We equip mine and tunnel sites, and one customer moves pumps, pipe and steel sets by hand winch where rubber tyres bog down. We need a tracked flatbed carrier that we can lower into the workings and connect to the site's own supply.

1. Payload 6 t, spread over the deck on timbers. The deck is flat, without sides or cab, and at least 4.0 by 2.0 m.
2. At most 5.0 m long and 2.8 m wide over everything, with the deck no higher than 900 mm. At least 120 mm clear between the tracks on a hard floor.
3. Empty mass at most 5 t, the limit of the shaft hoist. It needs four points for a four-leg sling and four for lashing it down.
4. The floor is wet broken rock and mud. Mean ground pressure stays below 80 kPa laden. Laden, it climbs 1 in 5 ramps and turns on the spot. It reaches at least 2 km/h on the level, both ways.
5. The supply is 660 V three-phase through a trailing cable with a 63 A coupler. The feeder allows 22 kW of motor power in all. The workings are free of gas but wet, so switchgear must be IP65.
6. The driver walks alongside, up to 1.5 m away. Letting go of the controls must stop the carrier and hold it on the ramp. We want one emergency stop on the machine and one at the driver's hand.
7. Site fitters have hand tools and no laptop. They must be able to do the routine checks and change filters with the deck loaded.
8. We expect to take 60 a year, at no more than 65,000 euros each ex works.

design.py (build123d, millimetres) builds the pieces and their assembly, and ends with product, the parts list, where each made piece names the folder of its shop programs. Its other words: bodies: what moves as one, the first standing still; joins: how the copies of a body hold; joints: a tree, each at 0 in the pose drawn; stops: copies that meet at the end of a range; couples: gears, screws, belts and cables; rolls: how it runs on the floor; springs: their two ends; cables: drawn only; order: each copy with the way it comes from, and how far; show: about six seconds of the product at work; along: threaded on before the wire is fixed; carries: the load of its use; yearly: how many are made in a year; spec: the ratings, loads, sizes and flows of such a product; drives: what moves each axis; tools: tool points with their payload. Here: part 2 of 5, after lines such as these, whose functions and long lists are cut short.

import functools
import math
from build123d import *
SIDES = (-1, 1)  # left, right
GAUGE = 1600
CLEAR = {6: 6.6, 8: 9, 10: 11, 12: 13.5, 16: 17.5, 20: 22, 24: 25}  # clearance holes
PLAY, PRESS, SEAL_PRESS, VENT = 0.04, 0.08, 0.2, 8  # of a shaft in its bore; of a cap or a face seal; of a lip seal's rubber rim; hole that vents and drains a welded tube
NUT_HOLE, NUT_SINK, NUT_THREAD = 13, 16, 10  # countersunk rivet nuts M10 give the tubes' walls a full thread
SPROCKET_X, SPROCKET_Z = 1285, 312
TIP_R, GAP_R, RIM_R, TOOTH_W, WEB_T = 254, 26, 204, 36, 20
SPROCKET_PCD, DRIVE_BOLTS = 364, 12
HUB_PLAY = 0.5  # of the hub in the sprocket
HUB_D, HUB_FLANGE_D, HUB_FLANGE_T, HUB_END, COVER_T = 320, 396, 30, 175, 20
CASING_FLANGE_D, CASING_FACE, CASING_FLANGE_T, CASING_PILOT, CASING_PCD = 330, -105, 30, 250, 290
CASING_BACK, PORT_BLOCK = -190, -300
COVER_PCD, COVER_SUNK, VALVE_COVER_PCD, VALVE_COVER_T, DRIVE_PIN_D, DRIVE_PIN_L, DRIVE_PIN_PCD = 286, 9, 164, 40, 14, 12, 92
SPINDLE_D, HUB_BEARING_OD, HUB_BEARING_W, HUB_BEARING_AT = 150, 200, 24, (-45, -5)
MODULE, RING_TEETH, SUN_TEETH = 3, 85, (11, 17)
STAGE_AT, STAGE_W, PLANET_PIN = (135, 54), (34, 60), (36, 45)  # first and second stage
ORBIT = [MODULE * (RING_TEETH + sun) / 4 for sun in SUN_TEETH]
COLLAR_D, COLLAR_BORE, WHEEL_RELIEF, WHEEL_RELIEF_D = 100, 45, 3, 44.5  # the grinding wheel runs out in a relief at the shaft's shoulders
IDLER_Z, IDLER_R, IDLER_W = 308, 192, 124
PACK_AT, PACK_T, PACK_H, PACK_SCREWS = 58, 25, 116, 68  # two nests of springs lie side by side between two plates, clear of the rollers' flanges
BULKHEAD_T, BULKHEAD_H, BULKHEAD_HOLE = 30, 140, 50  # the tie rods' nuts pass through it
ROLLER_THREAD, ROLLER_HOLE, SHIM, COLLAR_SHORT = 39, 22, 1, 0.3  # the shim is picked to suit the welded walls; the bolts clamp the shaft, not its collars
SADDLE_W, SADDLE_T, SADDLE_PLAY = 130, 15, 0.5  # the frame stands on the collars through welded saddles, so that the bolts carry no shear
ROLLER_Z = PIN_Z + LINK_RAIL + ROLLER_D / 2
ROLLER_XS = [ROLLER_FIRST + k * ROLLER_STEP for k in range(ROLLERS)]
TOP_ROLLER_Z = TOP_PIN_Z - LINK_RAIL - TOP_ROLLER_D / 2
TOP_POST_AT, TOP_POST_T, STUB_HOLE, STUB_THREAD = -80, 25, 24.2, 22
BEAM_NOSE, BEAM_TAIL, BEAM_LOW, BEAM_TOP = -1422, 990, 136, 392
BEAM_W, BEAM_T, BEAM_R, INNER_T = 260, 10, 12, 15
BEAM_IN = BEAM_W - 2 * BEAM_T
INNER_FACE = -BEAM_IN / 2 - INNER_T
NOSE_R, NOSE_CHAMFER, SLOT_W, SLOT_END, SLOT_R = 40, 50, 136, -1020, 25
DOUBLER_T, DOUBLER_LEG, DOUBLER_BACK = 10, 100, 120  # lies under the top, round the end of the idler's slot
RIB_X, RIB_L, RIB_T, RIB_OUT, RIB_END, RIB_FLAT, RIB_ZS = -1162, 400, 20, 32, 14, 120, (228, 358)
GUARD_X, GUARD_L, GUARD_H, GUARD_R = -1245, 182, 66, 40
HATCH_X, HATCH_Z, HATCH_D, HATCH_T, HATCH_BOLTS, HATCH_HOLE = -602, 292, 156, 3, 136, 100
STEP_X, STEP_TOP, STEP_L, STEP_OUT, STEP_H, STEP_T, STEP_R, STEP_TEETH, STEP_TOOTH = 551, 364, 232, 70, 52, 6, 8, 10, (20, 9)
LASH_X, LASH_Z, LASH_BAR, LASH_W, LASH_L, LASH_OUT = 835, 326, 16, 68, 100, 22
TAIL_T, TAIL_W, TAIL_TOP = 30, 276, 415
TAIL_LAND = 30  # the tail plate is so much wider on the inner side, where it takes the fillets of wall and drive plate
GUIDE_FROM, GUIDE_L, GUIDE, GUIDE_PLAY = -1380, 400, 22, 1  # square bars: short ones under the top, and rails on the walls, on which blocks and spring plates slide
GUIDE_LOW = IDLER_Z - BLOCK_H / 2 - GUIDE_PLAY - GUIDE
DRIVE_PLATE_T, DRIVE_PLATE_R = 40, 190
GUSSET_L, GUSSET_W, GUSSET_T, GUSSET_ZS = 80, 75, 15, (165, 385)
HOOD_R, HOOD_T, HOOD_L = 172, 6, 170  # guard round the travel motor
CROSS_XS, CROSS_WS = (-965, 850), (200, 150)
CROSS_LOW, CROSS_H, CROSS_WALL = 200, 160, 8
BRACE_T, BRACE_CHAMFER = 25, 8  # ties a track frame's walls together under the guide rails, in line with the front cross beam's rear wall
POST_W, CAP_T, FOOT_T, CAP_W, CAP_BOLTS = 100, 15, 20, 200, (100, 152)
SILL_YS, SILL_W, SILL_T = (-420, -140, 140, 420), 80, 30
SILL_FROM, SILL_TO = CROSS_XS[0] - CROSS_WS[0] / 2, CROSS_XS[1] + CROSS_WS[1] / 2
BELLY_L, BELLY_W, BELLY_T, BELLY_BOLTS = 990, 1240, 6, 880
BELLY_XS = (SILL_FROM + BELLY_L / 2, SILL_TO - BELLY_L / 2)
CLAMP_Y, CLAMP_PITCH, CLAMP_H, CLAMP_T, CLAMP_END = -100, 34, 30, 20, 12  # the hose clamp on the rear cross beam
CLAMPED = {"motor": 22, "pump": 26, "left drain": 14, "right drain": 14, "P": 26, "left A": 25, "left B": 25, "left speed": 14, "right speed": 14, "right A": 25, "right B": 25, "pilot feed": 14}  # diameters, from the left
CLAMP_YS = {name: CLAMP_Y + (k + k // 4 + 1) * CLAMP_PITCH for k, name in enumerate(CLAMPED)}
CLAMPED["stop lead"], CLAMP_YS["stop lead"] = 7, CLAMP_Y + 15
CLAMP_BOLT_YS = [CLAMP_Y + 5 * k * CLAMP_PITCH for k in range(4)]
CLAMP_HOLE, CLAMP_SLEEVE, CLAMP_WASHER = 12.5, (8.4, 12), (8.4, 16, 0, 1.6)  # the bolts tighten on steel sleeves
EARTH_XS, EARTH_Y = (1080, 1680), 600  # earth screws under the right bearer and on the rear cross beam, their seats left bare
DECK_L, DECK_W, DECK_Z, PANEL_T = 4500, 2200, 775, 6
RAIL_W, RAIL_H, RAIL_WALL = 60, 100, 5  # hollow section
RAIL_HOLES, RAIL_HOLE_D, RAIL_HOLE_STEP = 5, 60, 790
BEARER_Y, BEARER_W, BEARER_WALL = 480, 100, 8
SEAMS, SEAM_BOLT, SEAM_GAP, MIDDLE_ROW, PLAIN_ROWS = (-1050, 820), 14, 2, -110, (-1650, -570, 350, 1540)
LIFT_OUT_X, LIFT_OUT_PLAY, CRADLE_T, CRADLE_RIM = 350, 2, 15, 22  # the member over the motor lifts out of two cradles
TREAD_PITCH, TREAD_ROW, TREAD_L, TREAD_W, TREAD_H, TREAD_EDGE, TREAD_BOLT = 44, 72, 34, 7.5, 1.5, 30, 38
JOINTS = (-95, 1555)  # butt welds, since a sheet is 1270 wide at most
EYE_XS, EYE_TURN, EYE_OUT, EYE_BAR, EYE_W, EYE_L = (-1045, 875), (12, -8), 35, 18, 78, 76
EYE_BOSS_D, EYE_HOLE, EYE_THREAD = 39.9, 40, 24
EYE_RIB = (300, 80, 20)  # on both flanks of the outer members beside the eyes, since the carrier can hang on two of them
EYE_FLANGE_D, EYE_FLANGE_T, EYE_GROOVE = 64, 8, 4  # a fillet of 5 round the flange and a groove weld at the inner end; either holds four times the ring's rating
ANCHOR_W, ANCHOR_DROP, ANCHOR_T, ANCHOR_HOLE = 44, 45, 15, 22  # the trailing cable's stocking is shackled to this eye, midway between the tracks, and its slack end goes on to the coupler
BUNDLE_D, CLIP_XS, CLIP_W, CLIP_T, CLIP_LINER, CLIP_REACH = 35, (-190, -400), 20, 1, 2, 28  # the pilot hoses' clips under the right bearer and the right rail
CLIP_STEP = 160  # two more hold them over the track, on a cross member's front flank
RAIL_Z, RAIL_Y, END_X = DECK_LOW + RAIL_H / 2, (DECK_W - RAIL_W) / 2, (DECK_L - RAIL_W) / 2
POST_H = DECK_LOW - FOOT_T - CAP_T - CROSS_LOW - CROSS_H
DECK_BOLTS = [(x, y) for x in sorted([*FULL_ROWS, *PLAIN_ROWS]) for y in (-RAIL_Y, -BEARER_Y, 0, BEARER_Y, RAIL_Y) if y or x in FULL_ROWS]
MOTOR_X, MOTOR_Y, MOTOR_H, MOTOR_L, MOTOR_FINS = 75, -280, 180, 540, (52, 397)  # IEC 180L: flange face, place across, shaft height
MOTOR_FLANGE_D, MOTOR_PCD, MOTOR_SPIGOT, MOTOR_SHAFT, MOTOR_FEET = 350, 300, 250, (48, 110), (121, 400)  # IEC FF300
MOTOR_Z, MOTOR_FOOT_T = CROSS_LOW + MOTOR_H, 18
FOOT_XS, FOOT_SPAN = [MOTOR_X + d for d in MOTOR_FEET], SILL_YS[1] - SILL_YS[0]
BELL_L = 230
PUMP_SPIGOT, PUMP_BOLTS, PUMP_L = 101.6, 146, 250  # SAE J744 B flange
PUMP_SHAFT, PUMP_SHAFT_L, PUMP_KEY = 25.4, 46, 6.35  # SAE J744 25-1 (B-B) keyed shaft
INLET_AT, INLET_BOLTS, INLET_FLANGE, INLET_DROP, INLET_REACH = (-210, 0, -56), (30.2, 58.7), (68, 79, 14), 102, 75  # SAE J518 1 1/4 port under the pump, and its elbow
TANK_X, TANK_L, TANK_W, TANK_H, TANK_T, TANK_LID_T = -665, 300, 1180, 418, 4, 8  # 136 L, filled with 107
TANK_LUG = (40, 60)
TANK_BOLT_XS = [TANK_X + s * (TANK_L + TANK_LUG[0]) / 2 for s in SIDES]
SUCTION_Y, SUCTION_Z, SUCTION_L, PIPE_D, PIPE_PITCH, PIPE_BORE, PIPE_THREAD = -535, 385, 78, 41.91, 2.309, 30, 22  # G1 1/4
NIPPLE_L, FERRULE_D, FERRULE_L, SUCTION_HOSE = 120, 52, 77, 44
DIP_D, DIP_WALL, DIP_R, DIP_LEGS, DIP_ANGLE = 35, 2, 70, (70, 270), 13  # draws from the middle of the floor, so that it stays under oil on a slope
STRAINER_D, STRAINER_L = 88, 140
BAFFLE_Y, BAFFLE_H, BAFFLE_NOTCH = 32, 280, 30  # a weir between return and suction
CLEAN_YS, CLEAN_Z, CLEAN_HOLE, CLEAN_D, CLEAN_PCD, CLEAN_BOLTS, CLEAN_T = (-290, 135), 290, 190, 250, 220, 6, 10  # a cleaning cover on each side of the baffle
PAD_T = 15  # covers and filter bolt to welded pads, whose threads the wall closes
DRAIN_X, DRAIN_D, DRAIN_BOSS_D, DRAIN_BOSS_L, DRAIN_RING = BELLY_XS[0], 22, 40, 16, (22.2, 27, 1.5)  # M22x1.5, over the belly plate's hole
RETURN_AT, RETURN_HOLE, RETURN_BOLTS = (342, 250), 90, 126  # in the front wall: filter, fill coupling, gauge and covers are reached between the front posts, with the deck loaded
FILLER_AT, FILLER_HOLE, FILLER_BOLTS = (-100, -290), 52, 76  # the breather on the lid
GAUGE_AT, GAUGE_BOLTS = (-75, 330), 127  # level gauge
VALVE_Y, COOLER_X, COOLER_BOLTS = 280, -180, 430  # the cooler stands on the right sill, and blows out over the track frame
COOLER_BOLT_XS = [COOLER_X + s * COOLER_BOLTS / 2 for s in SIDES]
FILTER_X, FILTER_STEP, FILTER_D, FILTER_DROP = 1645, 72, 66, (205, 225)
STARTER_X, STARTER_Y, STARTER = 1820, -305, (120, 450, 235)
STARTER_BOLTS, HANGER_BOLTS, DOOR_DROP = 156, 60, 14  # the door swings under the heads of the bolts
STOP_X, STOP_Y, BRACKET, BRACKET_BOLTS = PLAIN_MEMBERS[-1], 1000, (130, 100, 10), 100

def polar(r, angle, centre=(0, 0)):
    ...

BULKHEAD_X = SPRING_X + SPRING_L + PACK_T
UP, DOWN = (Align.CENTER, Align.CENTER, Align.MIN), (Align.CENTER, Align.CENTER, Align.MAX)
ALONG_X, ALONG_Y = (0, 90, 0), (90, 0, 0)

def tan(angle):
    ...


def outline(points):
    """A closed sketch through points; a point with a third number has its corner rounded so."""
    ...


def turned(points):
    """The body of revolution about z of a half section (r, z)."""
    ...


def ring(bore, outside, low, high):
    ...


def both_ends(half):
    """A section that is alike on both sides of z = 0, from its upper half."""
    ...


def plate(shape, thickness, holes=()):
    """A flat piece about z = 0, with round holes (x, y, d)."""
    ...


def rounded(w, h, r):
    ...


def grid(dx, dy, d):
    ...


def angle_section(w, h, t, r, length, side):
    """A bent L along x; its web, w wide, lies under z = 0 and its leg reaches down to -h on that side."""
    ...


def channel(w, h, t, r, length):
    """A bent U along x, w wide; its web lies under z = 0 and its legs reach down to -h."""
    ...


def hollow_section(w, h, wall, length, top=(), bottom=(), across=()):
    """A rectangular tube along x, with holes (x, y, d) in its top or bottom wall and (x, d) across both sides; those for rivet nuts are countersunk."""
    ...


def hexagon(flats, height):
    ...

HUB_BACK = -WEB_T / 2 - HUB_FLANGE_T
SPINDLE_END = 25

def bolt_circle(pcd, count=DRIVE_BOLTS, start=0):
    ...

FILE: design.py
DRIVE_PORTS = [(-45, 27), (-15, 16), (15, 16), (45, 27)]  # height and size: working line, drain, speed pilot, working line
DRIVE_PORT_OUT = 30


def make_drive_valve_cover():
    """The motor's rear cover with the counterbalance and speed valves; its ports face inward."""
    with BuildPart() as cover:
        with Locations((0, 0, CASING_BACK)):
            Cylinder(100, VALVE_COVER_T, align=DOWN)
            Cylinder(31, 16, align=DOWN, mode=Mode.SUBTRACT)
        with PolarLocations(VALVE_COVER_PCD / 2, 4):
            Hole(CLEAR[12] / 2)
        with Locations((0, 0, PORT_BLOCK)):
            Box(110, 130, CASING_BACK - PORT_BLOCK - VALVE_COVER_T, align=UP)
        for y, d in DRIVE_PORTS:
            with Locations((0, y, PORT_BLOCK)):
                Cylinder(d / 2, DRIVE_PORT_OUT, align=DOWN)
    return cover.part


def make_swash_plate():
    with BuildPart() as swash:
        with Locations((0, 0, -25)):
            Cylinder(58, 60, align=DOWN)
            with PolarLocations(DRIVE_PIN_PCD / 2, 3):
                Cylinder(DRIVE_PIN_D / 2, DRIVE_PIN_L - 1, align=UP)
        Hole(18)
        split(bisect_by=Plane((0, 0, -58), z_dir=(0, tan(16), 1)))
    return swash.part


def make_drive_brake():
    """Spring-loaded ring piston on a stack of five wet discs."""
    stack = [p for k in range(5) for p in ((50.5, -115 - 5 * k), (50.5, -118 - 5 * k), (56, -118 - 5 * k), (56, -120 - 5 * k))]
    return turned([(62, -115), *stack, (53, -140), (53, CASING_BACK), (62, CASING_BACK)])


def make_drive_rotor():
    """Shaft, cylinder block with nine pistons, and the first sun."""
    sun = MODULE * SUN_TEETH[0] / 2 - 0.1
    shaft = turned([(0, -205), (15, -205), (15, -188), (50, -188), (50, -110), (15, -110), (15, STAGE_AT[0]), (sun, STAGE_AT[0]), (sun, HUB_END - 1), (0, HUB_END - 1)])
    with BuildPart() as rotor:
        add(shaft)
        with Locations((0, 0, -110)), PolarLocations(35, 9):
            Cylinder(8.5, 38, align=UP)
    return rotor.part


def make_planet(stage):
    return ring(PLANET_PIN[stage], MODULE * (RING_TEETH - SUN_TEETH[stage]) / 2 - 0.2, 0, STAGE_W[stage])


def planet_pin(stage):
    """Its head is the planet's thrust washer."""
    r, w = PLANET_PIN[stage] / 2, STAGE_W[stage]
    return turned([(0, 0), (r, 0), (r, w + 0.1), (r + 8, w + 0.1), (r + 8, w + 3), (0, w + 3)])


def make_first_carrier():
    sun, top = MODULE * SUN_TEETH[1] / 2 - 0.1, STAGE_AT[0]
    body = turned([(15.1, STAGE_AT[1] + 0.5), (sun, STAGE_AT[1] + 0.5), (sun, top - 12), (100, top - 12), (100, top), (18, top), (18, top - 1), (15.1, top - 1)])
    pin = planet_pin(0)
    with BuildPart() as carrier:
        add(body)
        with Locations((0, 0, top)), PolarLocations(ORBIT[0], 3):
            add(pin)
    return carrier.part


def make_second_carrier():
    """Pinned to the casing's spindle, where it also locks the hub bearings."""
    lock, pin = HUB_BEARING_AT[1] + HUB_BEARING_W, planet_pin(1)
    body = turned([(18, SPINDLE_END), (SPINDLE_D / 2, SPINDLE_END), (SPINDLE_D / 2, lock), (82, lock), (82, SPINDLE_END + 4), (112, SPINDLE_END + 4), (112, STAGE_AT[1]), (18, STAGE_AT[1])])
    with BuildPart() as carrier:
        add(body)
        with Locations((0, 0, STAGE_AT[1])), PolarLocations(ORBIT[1], 3):
            add(pin)
        with Locations((0, 0, SPINDLE_END)), PolarLocations(DRIVE_PIN_PCD / 2, 3):
            Cylinder(DRIVE_PIN_D / 2, DRIVE_PIN_L - 1, align=DOWN)
    return carrier.part


def make_drive_hub():
    gear, seat, lands = MODULE * RING_TEETH / 2 + 0.1, HUB_BEARING_OD / 2, (HUB_BEARING_AT[0] + HUB_BEARING_W, HUB_BEARING_AT[1])
    body = turned([(seat, -46), (122, -46), (122, -54), (135, -54), (135, HUB_BACK), (HUB_FLANGE_D / 2, HUB_BACK), (HUB_FLANGE_D / 2, -WEB_T / 2), ((HUB_D - HUB_PLAY) / 2, -WEB_T / 2), ((HUB_D - HUB_PLAY) / 2, 30), (HUB_D / 2 - 2, 34), (HUB_D / 2 - 2, HUB_END),
                   (gear, HUB_END), (gear, SPINDLE_END), (seat, SPINDLE_END), (seat, lands[1]), (seat - 6, lands[1]), (seat - 6, lands[0]), (seat, lands[0])])
    with BuildPart() as hub:
        add(body)
        with Locations(*[(x, y, HUB_BACK) for x, y in bolt_circle(SPROCKET_PCD)]):
            Cylinder(8, HUB_FLANGE_T, align=UP, mode=Mode.SUBTRACT)
        with Locations(*[(x, y, HUB_END) for x, y in bolt_circle(COVER_PCD)]):
            Cylinder(4, 18, align=DOWN, mode=Mode.SUBTRACT)
    return hub.part


def make_drive_cover():
    face, r = HUB_END + COVER_T, HUB_D / 2 - 2
    body = turned([(0, HUB_END), (r, HUB_END), (r, face, 4), (38, face), (36, face + 3), (22, face + 3), (22, face), (0, face)])
    with BuildPart() as cover:
        add(body)
        with Locations((0, 0, face)):
            with Locations((0, -105), (0, 105)), Locations((0, 0, -3)):
                Cylinder(22, 3, align=UP, mode=Mode.SUBTRACT)
            with Locations((0, -105), (0, 0), (0, 105)):  # fill, level and drain plugs
                Cylinder(16, 6)
                Box(10, 10, 10, mode=Mode.SUBTRACT)
            with PolarLocations(COVER_PCD / 2, DRIVE_BOLTS):
                CounterBoreHole(CLEAR[8] / 2, 7.5, COVER_SUNK)
            with Locations((-72, 0)):
                Box(50, 84, 1, align=UP)  # type plate
    return cover.part


def make_hub_bearing_ring(outer):
    """Angular ball bearing 150 x 200 x 24; the balls stay with the inner ring."""
    mean, ball = (SPINDLE_D + HUB_BEARING_OD) / 4, 7
    blank = ring(2 * mean + 7, HUB_BEARING_OD, 0, HUB_BEARING_W) if outer else ring(SPINDLE_D, 2 * mean - 7, 0, HUB_BEARING_W)
    with BuildPart() as bearing:
        add(blank)
        with Locations((0, 0, HUB_BEARING_W / 2)):
            if outer:
                Torus(mean, ball + 0.05, mode=Mode.SUBTRACT)
            else:
                Torus(mean, ball)
    return bearing.part


def make_face_seal():
    return turned([(104, -70), (122, -70), (122, -58), (112, -55.5), (112, -46.1), (104, -46.1)])


# ---------------------------------------------------------------- track frames
def beam_side(top):
    bend = BEAM_TOP - BEAM_T - BEAM_R
    with BuildSketch() as wall:
        add(outline([(BEAM_NOSE + NOSE_CHAMFER, BEAM_LOW), (BEAM_TAIL, BEAM_LOW), (BEAM_TAIL, top), (BEAM_NOSE + NOSE_R + 1, top), (BEAM_NOSE + NOSE_R + 1, bend), (BEAM_NOSE, bend, NOSE_R), (BEAM_NOSE, BEAM_LOW + NOSE_CHAMFER, 20)]))
        with Locations(*[(x, ROLLER_Z) for x in ROLLER_XS]):
            Circle(ROLLER_HOLE / 2, mode=Mode.SUBTRACT)
    return wall.sketch


def track_beam(side):
    """Top and outer wall, bent from one plate, with the adjuster opening."""
    length = BEAM_TAIL - BEAM_NOSE
    blank, wall = angle_section(BEAM_W, BEAM_TOP - BEAM_LOW, BEAM_T, BEAM_R, length, side), beam_side(BEAM_TOP)
    with BuildPart() as beam:
        with Locations((BEAM_NOSE + length / 2, 0, BEAM_TOP)):
            add(blank)
        with BuildSketch(Plane.XZ):
            add(wall)
        extrude(amount=BEAM_W, both=True, mode=Mode.INTERSECT)
        with BuildSketch(Plane.XY.offset(BEAM_TOP)), Locations((BEAM_NOSE, 0)):
            RectangleRounded(2 * (SLOT_END - BEAM_NOSE), SLOT_W, SLOT_R)
        extrude(amount=-BEAM_T, mode=Mode.SUBTRACT)
        with Locations(Location((HATCH_X, side * BEAM_W / 2, HATCH_Z), ALONG_Y)):
            Cylinder(HATCH_HOLE / 2, 3 * BEAM_T, mode=Mode.SUBTRACT)
            with GridLocations(HATCH_BOLTS, 0, 2, 1):
                Cylinder(4, 3 * BEAM_T, mode=Mode.SUBTRACT)
    return beam.part


def make_left_track_beam():
    return track_beam(-1)


def make_right_track_beam():
    return track_beam(1)


def make_inner_wall():
    return plate(beam_side(BEAM_TOP - BEAM_T), INNER_T)  # welded under the top


def make_cheek_rib():
    return plate(outline([(-RIB_L / 2, 0), (RIB_L / 2, 0), (RIB_L / 2, RIB_END, 8), (RIB_FLAT / 2, RIB_OUT), (-RIB_FLAT / 2, RIB_OUT), (-RIB_L / 2, RIB_END, 8)]), RIB_T)


def make_front_guard():
    return plate(outline([(-GUARD_L / 2, 0), (-GUARD_L / 2, -GUARD_H, GUARD_R), (GUARD_L / 2, -GUARD_H, GUARD_R), (GUARD_L / 2, 0)]), BEAM_T)


def guide(length):
    with BuildPart() as bar:
        Box(length, GUIDE, GUIDE)
    return bar.part


def make_guide_bar():
    return guide(GUIDE_L)


def make_guide_rail():
    return guide(BULKHEAD_X - GUIDE_FROM)


def make_roller_saddle():
    """About the roller's axis; the crown of its seat lies on the collar."""
    half, top = SADDLE_W / 2, GUIDE_LOW - ROLLER_Z
    return plate(outline([(-half, 0, 5), (half, 0, 5), (half, top), (-half, top)]), SADDLE_T, [(0, -SADDLE_PLAY / 2, COLLAR_D + SADDLE_PLAY)])


def make_bulkhead():
    top, corner = BEAM_TOP - BEAM_T - IDLER_Z, BEAM_R + 3
    shape = outline([(-BEAM_IN / 2, top - BULKHEAD_H), (BEAM_IN / 2, top - BULKHEAD_H), (BEAM_IN / 2, top - corner), (BEAM_IN / 2 - corner, top), (corner - BEAM_IN / 2, top), (-BEAM_IN / 2, top - corner)])
    return plate(shape, BULKHEAD_T, [hole for s in SIDES for hole in ((s * PACK_AT, 0, BULKHEAD_HOLE), (0, s * PACK_SCREWS / 2, CLEAR[12]))])


def make_frame_brace():
    """Its chamfers clear the rails' seams; the spring pack slides in over it."""
    half, top = BEAM_IN / 2, GUIDE_LOW - BEAM_LOW
    return plate(outline([(-half, 0), (half, 0), (half, top - BRACE_CHAMFER), (half - BRACE_CHAMFER, top), (BRACE_CHAMFER - half, top), (-half, top - BRACE_CHAMFER)]), BRACE_T)


def make_slot_doubler():
    """Fills the width between the guide bars; the slot ends at x = 0."""
    edge = BEAM_IN / 2 - BEAM_R - GUIDE
    return plate(outline(both_ends([(DOUBLER_BACK, edge, 10), (-DOUBLER_LEG, edge), (-DOUBLER_LEG, SLOT_W / 2), (0, SLOT_W / 2, SLOT_R)])), DOUBLER_T)


def make_tail_plate():
    return plate(rounded(TAIL_W + TAIL_LAND, TAIL_TOP - BEAM_LOW, 6), TAIL_T)


def make_drive_plate():
    root = BEAM_TAIL + TAIL_T - SPROCKET_X
    with BuildPart() as piece:
        with BuildSketch():
            Circle(DRIVE_PLATE_R)
            Polygon((root, BEAM_LOW + 8 - SPROCKET_Z), polar(DRIVE_PLATE_R, 265), polar(DRIVE_PLATE_R, 110), (root, TAIL_TOP - 8 - SPROCKET_Z), align=None)
        extrude(amount=DRIVE_PLATE_T / 2, both=True)
        Hole(CASING_PILOT / 2)
        chamfer(piece.edges().filter_by(GeomType.CIRCLE).filter_by(lambda e: abs(e.radius - CASING_PILOT / 2) < 0.01), 1)
        with Locations(*bolt_circle(CASING_PCD)):
            Hole(CLEAR[16] / 2)
    return piece.part


def make_gusset():
    return plate(outline([(0, 15), (15, 0), (GUSSET_L, 0), (GUSSET_L, 15), (15, GUSSET_W), (0, GUSSET_W)]), GUSSET_T)


def make_motor_guard():
    with BuildPart() as guard:
        with BuildSketch(Plane.XZ), Locations((HOOD_R + HOOD_T / 2, 0)):
            Rectangle(HOOD_T, HOOD_L)
        revolve(axis=Axis.Z, revolution_arc=180)
    return guard.part


def make_top_roller_post():
    foot = BEAM_TOP - TOP_ROLLER_Z
    return plate(outline([(-70, foot), (70, foot), (26, 34, 18), (-26, 34, 18)]), TOP_POST_T, [(0, 0, STUB_HOLE)])


def make_adjuster_cover():
    with BuildPart() as cover:
        Cylinder(HATCH_D / 2, HATCH_T)
        with GridLocations(HATCH_BOLTS, 0, 2, 1):
            Hole(CLEAR[8] / 2)
    return cover.part


def make_step():
    """A flat bar on edge, bent to a U; its upper edge, at +x, is serrated."""
    blank, (pitch, depth) = channel(STEP_L, STEP_OUT, STEP_T, STEP_R, STEP_H), STEP_TOOTH
    with BuildPart() as step:
        add(blank)
        with BuildSketch(), Locations((STEP_H / 2, 0)), GridLocations(0, pitch, 1, STEP_TEETH):
            Polygon((0, -pitch / 2 + 2), (0, pitch / 2 - 2), (-depth, 0), align=None)
        extrude(amount=-STEP_T, mode=Mode.SUBTRACT)
    return step.part


def link_ring(bar, w, length):
    """A forged ring: a straight bar along x, and a round bow at +y."""
    with BuildPart() as link:
        with BuildLine() as path:
            FilletPolyline((-w / 2, length - w / 2), (-w / 2, 0), (w / 2, 0), (w / 2, length - w / 2), radius=0.9 * bar)
            ThreePointArc((w / 2, length - w / 2), (0, length), (-w / 2, length - w / 2))
        with BuildSketch(Plane.YZ):
            Circle(bar / 2)
        sweep(path=path.line)
    return link.part


def make_lashing_ring():
    return link_ring(LASH_BAR, LASH_W, LASH_L)


def make_lashing_saddle():
    with BuildPart() as saddle:
        with BuildSketch(Plane.YZ):
            with Locations((-6, 5)):
                Rectangle(62, 10)
            with Locations((0, LASH_OUT)):
                Circle(17)
                Rectangle(34, LASH_OUT, align=(Align.CENTER, Align.MAX))
                Circle(LASH_BAR / 2 + 0.2, mode=Mode.SUBTRACT)
        extrude(amount=19, both=True)
    return saddle.part


# ---------------------------------------------------------------- centre frame
def cross_beam(w, tapped=()):
    return hollow_section(w, CROSS_H, CROSS_WALL, GAUGE + 2 * INNER_FACE, top=[(y, 0, 8) for y in tapped], bottom=[(0, 0, VENT + 2)])


def make_front_cross_beam():
    return cross_beam(CROSS_WS[0])


def make_rear_cross_beam():
    return cross_beam(CROSS_WS[1], [*CLAMP_BOLT_YS, EARTH_Y])


def make_front_post():
    return hollow_section(POST_W, CROSS_WS[0], CROSS_WALL, POST_H)


def make_rear_post():
    return hollow_section(POST_W, CROSS_WS[1], CROSS_WALL, POST_H)


def make_post_cap():
    return plate(rounded(CROSS_WS[0] + 20, CAP_W, 12), CAP_T, [*grid(*CAP_BOLTS, CLEAR[16]), (0, 0, 20)])


def make_deck_foot():
    return plate(rounded(CROSS_WS[0] + 20, CAP_W, 12), FOOT_T, grid(*CAP_BOLTS, 16))


SILL_X = (SILL_FROM + SILL_TO) / 2
BELLY_BOLT_XS = [x + s * BELLY_BOLTS / 2 for x in BELLY_XS for s in SIDES]


def make_sill():
    with BuildPart() as sill:
        Box(SILL_TO - SILL_FROM, SILL_W, SILL_T)
        with Locations(*[(x - SILL_X, 0) for x in (*TANK_BOLT_XS, *FOOT_XS, *COOLER_BOLT_XS, *BELLY_BOLT_XS)]):
            Hole(6)
    return sill.part


def make_belly_plate():
    return plate(rounded(BELLY_L - 4, BELLY_W, 20), BELLY_T, [*[(s * BELLY_BOLTS / 2, y, CLEAR[12]) for s in SIDES for y in SILL_YS], (0, 0, 50)])


def make_hose_clamp():
    """One of two halves, whose notches meet at y = 0."""
    low, high = CLAMP_BOLT_YS[0] - CLAMP_END, CLAMP_BOLT_YS[-1] + CLAMP_END
    half = plate(outline([(low, 0), (high, 0), (high, CLAMP_H), (low, CLAMP_H)]), CLAMP_T, [(CLAMP_YS[name], 0, d) for name, d in CLAMPED.items()])
    with BuildPart() as clamp:
        add(half)
        with Locations(*[(y, 0, 0) for y in CLAMP_BOLT_YS]):
            Cylinder(CLAMP_HOLE / 2, 3 * CLAMP_H, rotation=ALONG_Y, mode=Mode.SUBTRACT)
    return clamp.part


# ---------------------------------------------------------------- deck
INNER_L, MIDDLE_L, OUTER_L = DECK_L - 2 * RAIL_W, 2 * BEARER_Y - BEARER_W, DECK_W / 2 - RAIL_W - BEARER_Y - BEARER_W / 2
PANEL_ENDS = [(-DECK_L / 2, SEAMS[0] - SEAM_GAP / 2), (SEAMS[0] + SEAM_GAP / 2, JOINTS[0]), (JOINTS[0], SEAMS[1] - SEAM_GAP / 2), (SEAMS[1] + SEAM_GAP / 2, JOINTS[1]), (JOINTS[1], DECK_L / 2)]
HANGER_HOLES = [(x, s * HANGER_BOLTS / 2) for x in (FILTER_X, STARTER_X - STARTER_BOLTS / 2, STARTER_X + STARTER_BOLTS / 2) for s in SIDES]


def make_side_rail():
    holes = [((k - (RAIL_HOLES - 1) / 2) * RAIL_HOLE_STEP, RAIL_HOLE_D) for k in range(RAIL_HOLES)]
    return hollow_section(RAIL_W, RAIL_H, RAIL_WALL, DECK_L, top=[(x, 0, NUT_HOLE) for x, y in DECK_BOLTS if y == RAIL_Y], bottom=[(CLIP_XS[1], 0, 6), *[(k * (END_X - 100), 0, VENT) for k in (-1, 0, 1)]], across=[*holes, *[(x, EYE_HOLE) for x in EYE_XS]])


def make_rail_cap():
    return plate(rounded(RAIL_W - 2 * RAIL_WALL - 0.1, RAIL_H - 2 * RAIL_WALL - 0.1, 3), 4)


def make_end_rail():
    return hollow_section(RAIL_W, RAIL_H, RAIL_WALL, 2 * RAIL_Y - RAIL_W, top=[(y, 0, NUT_HOLE) for y in (-BEARER_Y, 0, BEARER_Y)])


def make_bearer():
    return hollow_section(BEARER_W, RAIL_H, BEARER_WALL, INNER_L, top=[(x, 0, NUT_HOLE) for x, y in DECK_BOLTS if y == BEARER_Y and abs(x) < END_X],
                          bottom=[*[(x, y, NUT_HOLE) for x, y in HANGER_HOLES], *[(x, 0, 8) for x in EARTH_XS], (CLIP_XS[0], 0, 6)])


def make_outer_member():
    return hollow_section(RAIL_W, RAIL_H, RAIL_WALL, OUTER_L, bottom=[(0, 0, VENT)])


def make_clip_member():
    """An outer member with two threads in one flank, for the pilot hoses' clips."""
    blank = make_outer_member()
    with BuildPart() as member:
        add(blank)
        with Locations(*[Plane((s * CLIP_STEP / 2, RAIL_W / 2, 0), z_dir=(0, 1, 0)) for s in SIDES]):
            Hole(3, 1.5 * RAIL_WALL)
    return member.part


def make_plain_member():
    return hollow_section(RAIL_W, RAIL_H, RAIL_WALL, MIDDLE_L, bottom=[(0, 0, VENT)])


def make_lift_out_member():
    return hollow_section(RAIL_W, RAIL_H, RAIL_WALL, MIDDLE_L - 2 * LIFT_OUT_PLAY)


def make_cradle():
    """The member lies on y = 0."""
    slot, top = RAIL_W / 2 + 0.5, 0.8 * RAIL_H
    half = [(slot, 0, 4), (slot, top - 4), (slot + 4, top), (slot + CRADLE_RIM, top), (slot + CRADLE_RIM, -CRADLE_RIM, 12)]
    return plate(outline([*half, *[(-p[0], *p[1:]) for p in half[::-1]]]), CRADLE_T)


def make_middle_member():
    return hollow_section(RAIL_W, RAIL_H, RAIL_WALL, MIDDLE_L, top=[(0, 0, NUT_HOLE)])


def make_seam_member():
    return hollow_section(RAIL_W, RAIL_H, RAIL_WALL, MIDDLE_L, top=[(0, s * SEAM_BOLT, NUT_HOLE) for s in SIDES])

EYE_BOSS = [(EYE_THREAD / 2, -RAIL_W), (EYE_BOSS_D / 2 - EYE_GROOVE, -RAIL_W), (EYE_BOSS_D / 2, EYE_GROOVE - RAIL_W), (EYE_BOSS_D / 2, 0), (EYE_FLANGE_D / 2, 0),
            (EYE_FLANGE_D / 2, EYE_FLANGE_T - 0.5), (EYE_FLANGE_D / 2 - 0.5, EYE_FLANGE_T), (EYE_THREAD / 2, EYE_FLANGE_T)]


def make_eye_rib():
    """Its square end is welded to the bearer."""
    half, h = EYE_RIB[0] / 2, EYE_RIB[1] / 2
    return plate(outline([(-half, -h), (half, -h, 15), (half, h, 15), (-half, h)]), EYE_RIB[2])


def make_eye_boss():
    return turned(EYE_BOSS)


def make_eye_swivel():
    """Side-pull hoist ring M24: the shank points to -z, the ring's bore lies along x."""
    with BuildPart() as swivel:
        Cylinder(EYE_THREAD / 2, 36, align=DOWN)
        Cylinder(27, 12, align=UP)
        with BuildSketch(Plane.YZ), Locations((0, 12)):
            Rectangle(40, EYE_OUT - 12, align=(Align.CENTER, Align.MIN))
            with Locations((0, EYE_OUT - 12)):
                Circle(20)
                Circle(EYE_BAR / 2 + 0.2, mode=Mode.SUBTRACT)
        extrude(amount=21, both=True)
    return swivel.part


def make_eye_ring():
    return link_ring(EYE_BAR, EYE_W, EYE_L)


def panel_holes(number):
    low, high = PANEL_ENDS[number]
    return [(x - (low + high) / 2, y, CLEAR[10]) for x, y in DECK_BOLTS if low < x < high]


def tread_columns(number):
    """The herringbone: (x, angle, every y) of each column of lugs; the plate stays flat round the bolts."""
    low, high = PANEL_ENDS[number]
    columns, rows, bolts = int((high - low - 2 * TREAD_EDGE) / TREAD_PITCH) + 1, DECK_W // TREAD_ROW, panel_holes(number)
    for i in range(columns):
        x, s = (i - (columns - 1) / 2) * TREAD_PITCH, SIDES[i % 2]
        ys = [(j - (rows - 1) / 2 + s / 4) * TREAD_ROW for j in range(rows)]
        yield x, s * 45, [y for y in ys if all(math.dist((x, y), bolt[:2]) > TREAD_BOLT for bolt in bolts)]


def deck_panel(number):
    low, high = PANEL_ENDS[number]
    lugs = [Location((x, y, 0), angle) for x, angle, ys in tread_columns(number) for y in ys]
    with BuildPart() as blank:
        Box(high - low, DECK_W, PANEL_T)
        with Locations(*[hole[:2] for hole in panel_holes(number)]):
            Hole(CLEAR[10] / 2)
    with BuildPart() as lug:
        with BuildSketch():
            Rectangle(TREAD_L + 2 * TREAD_H, TREAD_W + 2 * TREAD_H)
        extrude(amount=TREAD_H, taper=45)
    (under, *skin, top), (foot, *form) = blank.faces().sort_by(Axis.Z), lug.faces().sort_by(Axis.Z)
    for side in (under, top):  # each lug is a rise above and a hollow below
        places = [Pos(0, 0, side.center().Z) * place for place in lugs]
        skin += [Face(side.outer_wire(), [*side.inner_wires(), *[foot.outer_wire().moved(place) for place in places]]), *[face.moved(place) for place in places for face in form]]
    with BuildPart() as panel:
        add(Solid(Shell(skin)), clean=False)
    return panel.part


def make_front_panel():
    return deck_panel(0)


def make_second_panel():
    return deck_panel(1)


def make_third_panel():
    return deck_panel(2)


def make_fourth_panel():
    return deck_panel(3)


def make_rear_panel():
    return deck_panel(4)


def make_bracket():
    return plate(rounded(*BRACKET[:2], 4), BRACKET[2], [(s * BRACKET_BOLTS / 2, 10, 8) for s in SIDES])


def make_cable_anchor():
    with BuildPart() as anchor:
        with BuildSketch():
            Rectangle(ANCHOR_W, ANCHOR_DROP, align=(Align.CENTER, Align.MIN))
            Circle(ANCHOR_W / 2)
        extrude(amount=ANCHOR_T / 2, both=True)
        Hole(ANCHOR_HOLE / 2)
    return anchor.part


# ---------------------------------------------------------------- tank
TANK_R, TANK_INSET = 6, 6


def make_tank_shell():
    blank = channel(TANK_W, TANK_H, TANK_T, TANK_R, TANK_L)
    with BuildPart() as shell:
        add(blank)
        with Locations((DRAIN_X - TANK_X, 0)):
            Hole(DRAIN_D / 2 + 1)
    return shell.part


def tank_wall(holes):
    """Its x lies across the carrier; it stands inside the shell's ends."""
    w = TANK_W / 2 - TANK_T
    return plate(outline([(-w, TANK_T, TANK_R), (w, TANK_T, TANK_R), (w, TANK_H), (-w, TANK_H)]), TANK_T, holes)


def make_tank_front_wall():
    return tank_wall([*[(GAUGE_AT[0], GAUGE_AT[1] + s * GAUGE_BOLTS / 2, CLEAR[10]) for s in SIDES], *[(y, CLEAN_Z, CLEAN_HOLE) for y in CLEAN_YS], (*RETURN_AT, RETURN_HOLE)])


def make_tank_baffle():
    w, notch = TANK_L / 2 - TANK_INSET - TANK_T, BAFFLE_NOTCH
    return plate(outline([(notch - w, 0), (w - notch, 0), (w, notch), (w, BAFFLE_H), (-w, BAFFLE_H), (-w, notch)]), TANK_T)


def make_cover_pad():
    with BuildPart() as pad:
        Cylinder(CLEAN_D / 2, PAD_T)
        Hole(CLEAN_HOLE / 2)
        with PolarLocations(CLEAN_PCD / 2, CLEAN_BOLTS):
            Hole(4)
    return pad.part


def make_filter_pad():
    return plate(rounded(RETURN_BOLTS + 24, RETURN_HOLE + 30, 30), PAD_T, [(0, 0, RETURN_HOLE), *[(s * RETURN_BOLTS / 2, 0, 8) for s in SIDES]])


def make_cleaning_cover():
    """Its seal lies in a groove inside the bolt circle, and is left off."""
    dish = turned([(0, 4), (CLEAN_HOLE / 2 - 4, 4), (CLEAN_HOLE / 2, 0), (CLEAN_D / 2, 0), (CLEAN_D / 2, CLEAN_T, 2), (0, CLEAN_T)])
    with BuildPart() as cover:
        add(dish)
        with PolarLocations(CLEAN_PCD / 2, CLEAN_BOLTS):
            Hole(CLEAR[8] / 2)
    return cover.part


def make_tank_rear_wall():
    return tank_wall([(SUCTION_Y, SUCTION_Z - CROSS_LOW, 42)])


def make_tank_lid():
    x, y = FILLER_AT
    return plate(rounded(TANK_L, TANK_W, 4), TANK_LID_T, [(x, y, FILLER_HOLE), *[(x, y + s * FILLER_BOLTS / 2, 8) for s in SIDES]])


def make_tank_lug():
    return plate(outline([(-TANK_LUG[0] / 2, -TANK_LUG[1] / 2), (TANK_LUG[0] / 2, -TANK_LUG[1] / 2, 10), (TANK_LUG[0] / 2, TANK_LUG[1] / 2, 10), (-TANK_LUG[0] / 2, TANK_LUG[1] / 2)]), TANK_T, [(0, 0, CLEAR[12])])


SUCTION_PIPE = [(PIPE_BORE / 2, 0), (PIPE_D / 2, 0), (PIPE_D / 2, SUCTION_L - 2), (PIPE_D / 2 - 2, SUCTION_L), (PIPE_BORE / 2, SUCTION_L)]


def make_suction_pipe():
    return turned(SUCTION_PIPE)


DIP_END = (-DIP_LEGS[0] - DIP_R, DIP_LEGS[1] + DIP_R, 0)


def make_dip_tube():
    with BuildPart() as tube:
        with BuildLine() as path:
            FilletPolyline((0, 0), (DIP_END[0], 0), DIP_END, radius=DIP_R)
        with BuildSketch(Plane.YZ):
            Circle(DIP_D / 2)
            Circle(DIP_D / 2 - DIP_WALL, mode=Mode.SUBTRACT)
        sweep(path=path.line)
    return tube.part


def make_suction_strainer():
    r, thread = STRAINER_D / 2, BALL_VALVE_DEEP
    can = turned([(PIPE_D / 2, 0), (27, 0), (27, thread), (r, thread), (r, STRAINER_L), (0, STRAINER_L), (0, STRAINER_L - 2), (r - 2, STRAINER_L - 2), (r - 2, thread + 2), (PIPE_D / 2, thread + 2)])
    with BuildPart() as strainer:
        add(can)
        with Locations((0, 0, thread + 8)), PolarLocations(r, 16):
            Box(8, 6, STRAINER_L - thread - 16, align=UP, mode=Mode.SUBTRACT)
    return strainer.part


DRAIN_BOSS = [(DRAIN_D / 2, 0), (DRAIN_BOSS_D / 2 - 1, 0), (DRAIN_BOSS_D / 2, 1), (DRAIN_BOSS_D / 2, DRAIN_BOSS_L), (DRAIN_D / 2, DRAIN_BOSS_L)]


def make_drain_boss():
    return turned(DRAIN_BOSS)


def stubs(*ports):
    """Hose stubs (place, way, d, length) on the part being built."""
    return [Plane(at, z_dir=way) * Solid.make_cylinder(d / 2, length) for at, way, d, length in ports]


RETURN_PORTS = [((y, 50, 56), (0, 1, 0), d, 30) for y, d in ((-26, 30), (40, 16), (20, 16), (0, 16))]  # from the cooler; the drains of pump and drives, which pass the element by


def make_return_filter():
    """The head stands on z = 0, the bowl lies in the oil and shuts itself when the cap comes off; new oil is pumped in through the coupling on the cap, and so through the element."""
    cap = turned([(0, 0), (42, 0), (42, 100, 4), (15, 100), (15, 112), (11, 112), (11, 124), (9, 127), (11, 130), (11, 140), (0, 140)])
    with BuildPart() as unit:
        with BuildSketch():
            SlotOverall(RETURN_BOLTS + 24, 30)
            with GridLocations(RETURN_BOLTS, 0, 2, 1):
                Circle(CLEAR[8] / 2, mode=Mode.SUBTRACT)
        extrude(amount=10)
        Box(102, 104, 84, align=UP)
        add(cap)
        Cylinder(RETURN_HOLE / 2 - 1, 220, align=DOWN)
        add(stubs(*RETURN_PORTS))
    return unit.part


def make_filler_cap():
    cap = turned([(0, -90), (FILLER_HOLE / 2 - 1, -90), (FILLER_HOLE / 2 - 1, 0), (46, 0), (46, 4), (22, 4), (22, 22), (27, 22), (27, 52, 8), (0, 52)])
    with BuildPart() as unit:
        add(cap)
        with GridLocations(0, FILLER_BOLTS, 1, 2):
            Hole(CLEAR[8] / 2)
    return unit.part


def make_level_gauge():
    with BuildPart() as unit:
        with BuildSketch():
            SlotOverall(GAUGE_BOLTS + 36, 36, rotation=90)
            with GridLocations(0, GAUGE_BOLTS, 1, 2):
                Circle(CLEAR[10] / 2, mode=Mode.SUBTRACT)
        extrude(amount=18)
    return unit.part


BALL_VALVE_D = 41.91  # thread, major diameter
BALL_VALVE_BORE = 32  # bore
BALL_VALVE_L = 86  # length, end to end
BALL_VALVE_DEEP = 18  # depth of the female thread
BALL_VALVE_AF = 49  # hexagon, across flats
BALL_VALVE_BALL = 44.8  # ball diameter
BALL_VALVE_STEM = 10  # stem diameter
BALL_VALVE_H = 63  # from the pipe's axis to the handle's top
BALL_VALVE_REACH = 115  # from the stem's axis to the lever's end


def make_ball_valve_body():
    with BuildPart() as body:
        with Locations(Rotation(0, 90, 0)):
            Cylinder(BALL_VALVE_BALL / 2 + 2.5, BALL_VALVE_L - 2 * BALL_VALVE_DEEP - 1)
        chamfer(body.edges().filter_by(GeomType.CIRCLE), 1.5)
        for side in (-1, 1):
            with BuildSketch(Plane.YZ.offset(side * BALL_VALVE_L / 2)):
                RegularPolygon(BALL_VALVE_AF / 2, 6, major_radius=False)
            extrude(amount=-side * (BALL_VALVE_DEEP + 1))
        Cylinder(BALL_VALVE_STEM / 2 + 3.5, 0.66 * BALL_VALVE_H, align=(Align.CENTER, Align.CENTER, Align.MIN))  # the stem's neck
        with Locations(Rotation(0, 90, 0)):
            Cylinder(BALL_VALVE_BORE / 2, BALL_VALVE_L, mode=Mode.SUBTRACT)
        with Locations(*[Location((side * (BALL_VALVE_L - BALL_VALVE_DEEP) / 2, 0, 0), (0, 90, 0)) for side in (-1, 1)]):
            Cylinder(BALL_VALVE_D / 2, BALL_VALVE_DEEP, mode=Mode.SUBTRACT)
        Sphere(BALL_VALVE_BALL / 2 + 0.15, mode=Mode.SUBTRACT)
        Cylinder(BALL_VALVE_STEM / 2 + 0.1, BALL_VALVE_H, align=(Align.CENTER, Align.CENTER, Align.MIN), mode=Mode.SUBTRACT)
    return body.part


def make_ball_valve_handle():
    low, thick, wide = 0.66 * BALL_VALVE_H + 0.3, 0.05 * BALL_VALVE_H + 0.5, 1.6 * BALL_VALVE_STEM + 3
    with BuildPart() as handle:
        Sphere(BALL_VALVE_BALL / 2)
        Cylinder(BALL_VALVE_STEM / 2, low + 2 * thick + 2, align=(Align.CENTER, Align.CENTER, Align.MIN))
        with Locations(Rotation(0, 90, 0)):
            Cylinder(BALL_VALVE_BORE / 2, BALL_VALVE_L, mode=Mode.SUBTRACT)
        with BuildSketch(Plane.XZ):  # the lever from the side: a cranked strip
            with BuildLine():
                lever = Polyline((-wide / 2, low + thick / 2), (wide * 0.7, low + thick / 2), (wide * 0.7 + 0.3 * BALL_VALVE_H, BALL_VALVE_H - thick), (BALL_VALVE_REACH - 1, BALL_VALVE_H - thick))
            trace(lever, thick)
        extrude(amount=wide / 2, both=True)
        with BuildSketch(Plane.YZ.offset(wide * 0.7 + 0.36 * BALL_VALVE_H)):  # the plastic sleeve
            with Locations((0, BALL_VALVE_H - thick)):
                RectangleRounded(wide + 3, 2 * thick, 0.9 * thick)
        extrude(amount=BALL_VALVE_REACH - wide * 0.7 - 0.36 * BALL_VALVE_H)
        with BuildSketch(Plane.XY.offset(low + thick)):  # the nut
            RegularPolygon(0.8 * BALL_VALVE_STEM, 6, major_radius=False)
        extrude(amount=0.55 * BALL_VALVE_STEM)
    return handle.part


def make_suction_nipple():
    return ring(PIPE_BORE, PIPE_D, 0, NIPPLE_L)


TAIL_NUT, TAIL_NECK = 12, 7


def ferrule():
    """Crimped on the suction hose, which leaves toward +z."""
    r, waist = FERRULE_D / 2, FERRULE_L / 2
    return turned([(PIPE_BORE / 2, 0), (r, 0), (r, waist - 3), (r - 1.5, waist), (r, waist + 3), (r, FERRULE_L), (PIPE_BORE / 2, FERRULE_L)])


def make_hose_tail():
    """Its swivel nut seats on the nipple's end at z = 0."""
    nut, sleeve = hexagon(50, BALL_VALVE_DEEP + TAIL_NUT), ferrule()
    with BuildPart() as tail:
        with Locations((0, 0, -BALL_VALVE_DEEP)):
            add(nut)
        Cylinder(19, TAIL_NUT + TAIL_NECK, align=UP)
        with Locations((0, 0, TAIL_NUT + TAIL_NECK)):
            add(sleeve)
        Cylinder(PIPE_D / 2, BALL_VALVE_DEEP, align=DOWN, mode=Mode.SUBTRACT)
        Hole(PIPE_BORE / 2)
    return tail.part


def make_suction_elbow():
    """Its flange lies under z = 0, and the hose leaves toward +x."""
    sleeve = ferrule()
    with BuildPart() as elbow:
        with BuildLine(Plane.XZ) as path:
            FilletPolyline((0, 0), (0, -INLET_DROP), (INLET_REACH, -INLET_DROP), radius=55)
        with BuildSketch():
            Circle(19)
            Circle(PIPE_BORE / 2, mode=Mode.SUBTRACT)
        sweep(path=path.line)
        with BuildSketch():
            RectangleRounded(*INLET_FLANGE[:2], 12)
            Circle(17, mode=Mode.SUBTRACT)
            with GridLocations(*INLET_BOLTS, 2, 2):
                Circle(CLEAR[10] / 2, mode=Mode.SUBTRACT)
        extrude(amount=-INLET_FLANGE[2])
        with Locations(Location((INLET_REACH, 0, -INLET_DROP), ALONG_X)):
            add(sleeve)
    return elbow.part


# ---------------------------------------------------------------- motor and pump: x runs from the motor's flange face to its fan
TERMINAL_AT, MOTOR_FLANGE_T = (260, 240), 15


def make_motor():
    core, fin = 148, 174
    frame = turned([(MOTOR_SHAFT[0] / 2 + 3.6, 0), (MOTOR_SPIGOT / 2 - 8, 0), (MOTOR_SPIGOT / 2 - 8, -5), (MOTOR_SPIGOT / 2 - 0.05, -5), (MOTOR_SPIGOT / 2 - 0.05, 0), (MOTOR_FLANGE_D / 2, 0), (MOTOR_FLANGE_D / 2, MOTOR_FLANGE_T), (120, MOTOR_FLANGE_T), (core, MOTOR_FINS[0]),
                    (core, MOTOR_FINS[1]), (fin + 2, MOTOR_FINS[1]), (fin + 2, MOTOR_L, 40), (110, MOTOR_L), (110, MOTOR_L - 3), (fin - 1, MOTOR_L - 3, 37), (fin - 1, MOTOR_FINS[1] + 40), (MOTOR_SHAFT[0] / 2 + 3.6, MOTOR_FINS[1] + 40),
                    (MOTOR_SHAFT[0] / 2 + 3.6, MOTOR_FINS[1] + 10), (130, MOTOR_FINS[1] + 10), (130, 340), (94, 340), (94, 110), (130, 110), (130, 60), (100, 30), (MOTOR_SHAFT[0] / 2 + 3.6, 30)])
    with BuildPart() as motor:
        with Locations(Rotation(*ALONG_X)):
            add(frame)
        with BuildSketch(Plane.YZ.offset(MOTOR_FINS[0])), PolarLocations((core + fin) / 2 - 1, 36):
            Rectangle(fin - core + 2, 6)
        extrude(amount=MOTOR_FINS[1] - MOTOR_FINS[0])
        with Locations((sum(MOTOR_FEET) / 2, 0, -MOTOR_H)), GridLocations(0, FOOT_SPAN - 30, 1, 2):
            Box(MOTOR_FEET[1] - MOTOR_FEET[0] + 50, 90, MOTOR_FOOT_T, align=UP)
        with Locations((sum(MOTOR_FEET) / 2 - 20, 0, -MOTOR_H)), GridLocations(0, 180, 1, 2):
            Box(220, 24, 68, align=UP)
        with Locations((TERMINAL_AT[0], core - 6, 0)):
            Box(170, TERMINAL_AT[1] - core + 6, 150, align=(Align.CENTER, Align.MIN, Align.CENTER))
        add(stubs(((TERMINAL_AT[0] + 85, TERMINAL_AT[1] - 32, 0), (1, 0, 0), 44, 30)))
        with Locations(*[(x, s * FOOT_SPAN / 2, -MOTOR_H) for x in MOTOR_FEET for s in SIDES]):
            Cylinder(7.25, 40, mode=Mode.SUBTRACT)
        with Locations(Rotation(*ALONG_X)), Locations(*bolt_circle(MOTOR_PCD, 4, 45)):
            Cylinder(9.25, MOTOR_FLANGE_T, align=UP, mode=Mode.SUBTRACT)
    return motor.part


def make_motor_rotor():
    """Along z: shaft end with its key, squirrel cage and fan."""
    r, end = MOTOR_SHAFT[0] / 2, -MOTOR_SHAFT[1]
    body = turned([(0, end), (r, end), (r, 0), (r + 3.5, 0), (r + 3.5, 110), (93, 110), (93, 340), (r + 3.5, 340), (r + 3.5, MOTOR_FINS[1] + 41), (140, MOTOR_FINS[1] + 41), (140, MOTOR_FINS[1] + 47), (r, MOTOR_FINS[1] + 47), (r, MOTOR_L - 30), (0, MOTOR_L - 30)])
    with BuildPart() as rotor:
        add(body)
        with Locations((0, 0, MOTOR_FINS[1] + 47)), PolarLocations(90, 7):
            Box(90, 4, 55, align=UP)
        with Locations((r, 0, end + 5)):
            Box(7, 14, 60, align=UP)
    return rotor.part


def make_coupling():
    """Jaw coupling, keyed to both shafts; z = 0 is the motor shaft's end."""
    r, end = MOTOR_SHAFT[0] / 2 - 0.01, MOTOR_SHAFT[1] - BELL_L + 10  # H7 on k6; the pump's hub stands 1 clear of its spigot
    body = turned([(r, 70), (42, 70), (42, 10), (52, 10), (52, -44), (36, -44), (36, end), (PUMP_SHAFT / 2, end), (PUMP_SHAFT / 2, -30), (r, -30)])
    with BuildPart() as coupling:
        add(body)
        with Locations((r, 0, 0)):
            Box(7.6, 14, 70, align=UP, mode=Mode.SUBTRACT)
        with Locations((PUMP_SHAFT / 2 - 0.4, 0, end)):
            Box(PUMP_KEY + 0.4, PUMP_KEY, -30 - end, align=UP, mode=Mode.SUBTRACT)
    return coupling.part


def make_bell_housing():
    body = turned([(MOTOR_SPIGOT / 2, 0), (MOTOR_FLANGE_D / 2, 0), (MOTOR_FLANGE_D / 2, -18), (132, -18, 3), (122, 10 - BELL_L), (116, -BELL_L), (PUMP_SPIGOT / 2, -BELL_L), (PUMP_SPIGOT / 2, 22 - BELL_L), (112, 22 - BELL_L), (MOTOR_SPIGOT / 2 - 3, -8), (MOTOR_SPIGOT / 2, -8)])
    with BuildPart() as bell:
        add(body)
        with Locations(*bolt_circle(MOTOR_PCD, 4, 45)):
            Cylinder(CLEAR[16] / 2, 18, align=DOWN, mode=Mode.SUBTRACT)
        with Locations((0, 0, -BELL_L)), GridLocations(PUMP_BOLTS, 0, 2, 1):
            Cylinder(6, 22, align=UP, mode=Mode.SUBTRACT)
    return bell.part


PUMP_PORTS = [((-190, 55, 0), (0, 1, 0), 30, 45), ((-190, 0, 90), (0, 1, 0), 13, 50), ((-80, 35, 50), (0, 0, 1), 16, 40)]  # pressure, load signal, drain


def make_pump():
    """Axial piston pump, along -x from its flange, with its regulator on top and its inlet underneath."""
    with BuildPart() as pump:
        with BuildSketch(Plane.YZ):
            SlotOverall(PUMP_BOLTS + 30, 44, rotation=90)
            Circle(62)
            with GridLocations(0, PUMP_BOLTS, 1, 2):
                Circle(CLEAR[12] / 2, mode=Mode.SUBTRACT)
        extrude(amount=-14)
        Cylinder(PUMP_SPIGOT / 2 - 0.05, 9, rotation=ALONG_X, align=UP)
        with BuildSketch(Plane.YZ.offset(-14)):
            RectangleRounded(140, 112, 30)
        extrude(amount=14 - PUMP_L)
        with Locations((-190, 0, 50)):
            Box(90, 50, 60, align=UP)
        with Locations(INLET_AT):
            Cylinder(PIPE_BORE / 2, 30, align=UP, mode=Mode.SUBTRACT)
            with GridLocations(*INLET_BOLTS, 2, 2):
                Cylinder(5, 14, align=UP, mode=Mode.SUBTRACT)
        add(stubs(*PUMP_PORTS))
        with Locations((9, 0, 0)):
            Cylinder(PUMP_SHAFT / 2 + 0.05, 230, rotation=ALONG_X, align=DOWN, mode=Mode.SUBTRACT)
        with Locations((-90, 0, 0)):
            Cylinder(46, 110, rotation=ALONG_X, align=DOWN, mode=Mode.SUBTRACT)
    return pump.part


def make_pump_shaft():
    r = PUMP_SHAFT / 2
    body = turned([(0, PUMP_SHAFT_L), (r - 1, PUMP_SHAFT_L), (r, PUMP_SHAFT_L - 1), (r, -90.2), (45, -90.2), (45, -199.8), (r, -199.8), (r, -219), (0, -219)])
    with BuildPart() as shaft:
        add(body)
        with Locations((r - 0.4, 0, PUMP_SHAFT_L - 2)):
            Box(PUMP_KEY, PUMP_KEY, 32, align=DOWN)
    return shaft.part


# ---------------------------------------------------------------- valve, cooler, filters
VALVE_X, VALVE_BODY = sum(FOOT_XS) / 2, (200, 220, 170)
VALVE_PORTS = {name: ((VALVE_BODY[0] / 2 * way, y, z), (way, 0, 0), d, 40) for name, way, y, z, d in [
    ("left A", 1, -85, 165, 27), ("left B", 1, -50, 165, 27), ("right A", 1, 50, 165, 27), ("right B", 1, 85, 165, 27), ("left speed", 1, -18, 165, 16), ("right speed", 1, 18, 165, 16),
    ("P", 1, -60, 115, 30), ("T", -1, -80, 90, 30), ("pilot feed", 1, 60, 115, 16), ("signal", -1, -60, 165, 13), ("bundle", -1, 40, 140, 44)]}


def make_main_valve():
    """Two flow-sharing sections between an inlet section and the pilot supply, on a foot plate."""
    with BuildPart() as valve:
        Box(FOOT_XS[1] - FOOT_XS[0] + 40, FOOT_SPAN + 40, 15, align=UP)
        with GridLocations(FOOT_XS[1] - FOOT_XS[0], FOOT_SPAN, 2, 2):
            Hole(CLEAR[12] / 2)
        with Locations((0, 0, 15)):
            Box(*VALVE_BODY, align=UP)
        with Locations((0, 0, 15 + VALVE_BODY[2])):
            with GridLocations(110, 56, 2, 2):
                Cylinder(20, 55, align=UP)  # spool caps
            with Locations((0, 90, 0)):
                Cylinder(7, 30, align=UP)
                with Locations((0, 0, 55)):
                    Cylinder(32, 28, rotation=ALONG_Y)  # pressure gauge
        add(stubs(*VALVE_PORTS.values()))
    return valve.part


COOLER, SHROUD, FAN_D, FAN_MOTOR = (380, 70, 380), 80, 330, (80, 110)  # core; depth of the plenum; the gear motor's diameter and length
FAN_Y, FAN_Z = -COOLER[1] / 2 - SHROUD, COOLER[2] / 2
COOLER_PORTS = [((FAN_MOTOR[0] / 2 - 5, FAN_Y - 70, FAN_Z), (1, 0, 0), 30, 40), ((-160, -20, COOLER[2] + 71), (-1, 0, 0), 30, 35)]  # into the fan's motor, out of the core
SWITCH_AT = (165, 15, COOLER[2] + 14)
SWITCH_PORTS = [((SWITCH_AT[0] + s * 12, *SWITCH_AT[1:]), (s, 0, 0), 12, 12) for s in SIDES]


def make_oil_cooler():
    """The returning oil turns the fan's gear motor, beside a 10 bar bypass, and then rises through the aluminium core; the air goes toward +y."""
    w, deep, h = COOLER
    with BuildPart() as cooler:
        with Locations((0, FAN_Y, 0)):
            Box(w, deep + SHROUD, h, align=(Align.CENTER, Align.MIN, Align.MIN))
        with Locations((0, -deep / 2, FAN_Z)):
            Box(w - 4, SHROUD - 2, h - 4, align=(Align.CENTER, Align.MAX, Align.CENTER), mode=Mode.SUBTRACT)
        with Locations((0, 0, FAN_Z)), GridLocations(20, 0, 18, 1):
            Box(10, deep, h - 80, mode=Mode.SUBTRACT)
        with BuildSketch(Plane.XZ.offset(-FAN_Y)), Locations((0, FAN_Z)):  # the guard
            for k in range(9):
                Circle(FAN_D / 2 + 4 - 14 * k)
                Circle(FAN_D / 2 - 7 - 14 * k, mode=Mode.SUBTRACT)
            with PolarLocations(0, 2, 45, 180):
                Rectangle(w, 16, mode=Mode.SUBTRACT)
        extrude(amount=-2, mode=Mode.SUBTRACT)
        with Locations(Location((0, FAN_Y, FAN_Z), ALONG_Y)):
            Cylinder(FAN_MOTOR[0] / 2, FAN_MOTOR[1], align=UP)
            Cylinder(8.05, 120, mode=Mode.SUBTRACT)
        with BuildLine(Plane.YZ) as pipe:
            FilletPolyline((FAN_Y - 70, FAN_Z - 30), (FAN_Y - 70, 15), (FAN_Y + 1, 15), radius=45)
        with BuildSketch(Plane(pipe.line @ 0, z_dir=pipe.line % 0)):
            Circle(12)
        sweep(path=pipe.line)
        with Locations((*COOLER_PORTS[1][0][:2], h)):
            Cylinder(17, COOLER_PORTS[1][0][2] - h + 17, align=UP)
        with Locations(SWITCH_AT):
            Box(26, 26, 28)  # temperature switch
        with GridLocations(COOLER_BOLTS, 0, 2, 1):
            Box(COOLER_BOLTS - w, deep, 6, align=UP)
            Hole(CLEAR[12] / 2, 6)
        add(stubs(*COOLER_PORTS, *SWITCH_PORTS))
    return cooler.part


def make_cooler_fan():
    """Along z, from the guard into the plenum."""
    with BuildPart() as fan:
        Cylinder(8, 119)
        with Locations((0, 0, 35)):
            Cylinder(45, 50)
            with PolarLocations((FAN_D / 2 + 40) / 2 - 2, 7):
                Box(FAN_D / 2 - 48, 60, 3, rotation=(30, 0, 0))
    return fan.part


FILTER_HEAD = (2 * FILTER_STEP + 6, BEARER_W, 48)
FILTER_PORTS = [((-FILTER_HEAD[0] / 2, y, -25), (-1, 0, 0), d, 30) for y, d in ((-34, 28), (0, 28), (34, 16))]  # from the pump, to the valve, to the pilot supply


def make_pressure_filter():
    """Pressure filter and pilot filter in one head."""
    bowls = [turned([(0, 0), (FILTER_D / 2, 0), (FILTER_D / 2, -drop, 16), (0, -drop)]) for drop in FILTER_DROP]
    with BuildPart() as unit:
        Box(*FILTER_HEAD, align=DOWN)
        for s, bowl in zip(SIDES, bowls):
            with Locations((s * FILTER_STEP / 2, 0)):
                add(bowl)
        with GridLocations(0, HANGER_BOLTS, 1, 2):
            Hole(CLEAR[10] / 2)
        add(stubs(*FILTER_PORTS))
    return unit.part


# ---------------------------------------------------------------- starter: its top lies at z = 0, its door toward +x
ENTRY_AT, MAINS_AT, STARTER_WALL = (-12, -118), (22, -42), 4
EARTH_STUD = ((-40, STARTER[1] / 2, -70), (0, 1, 0), 10, 20)
STARTER_GLANDS = [((MAINS_AT[0], -STARTER[1] / 2, MAINS_AT[1]), (0, -1, 0), 38, 26), ((0, STARTER[1] / 2, -110), (0, 1, 0), 38, 26), *[((x, STARTER[1] / 2, -45), (0, 1, 0), 22, 22) for x in (0, -30)]]  # mains, motor, the two stop leads
HINGE_AT, HINGE_ZS = (STARTER[0] / 2 + 5, STARTER[1] / 2 + 3), (-60, -190)
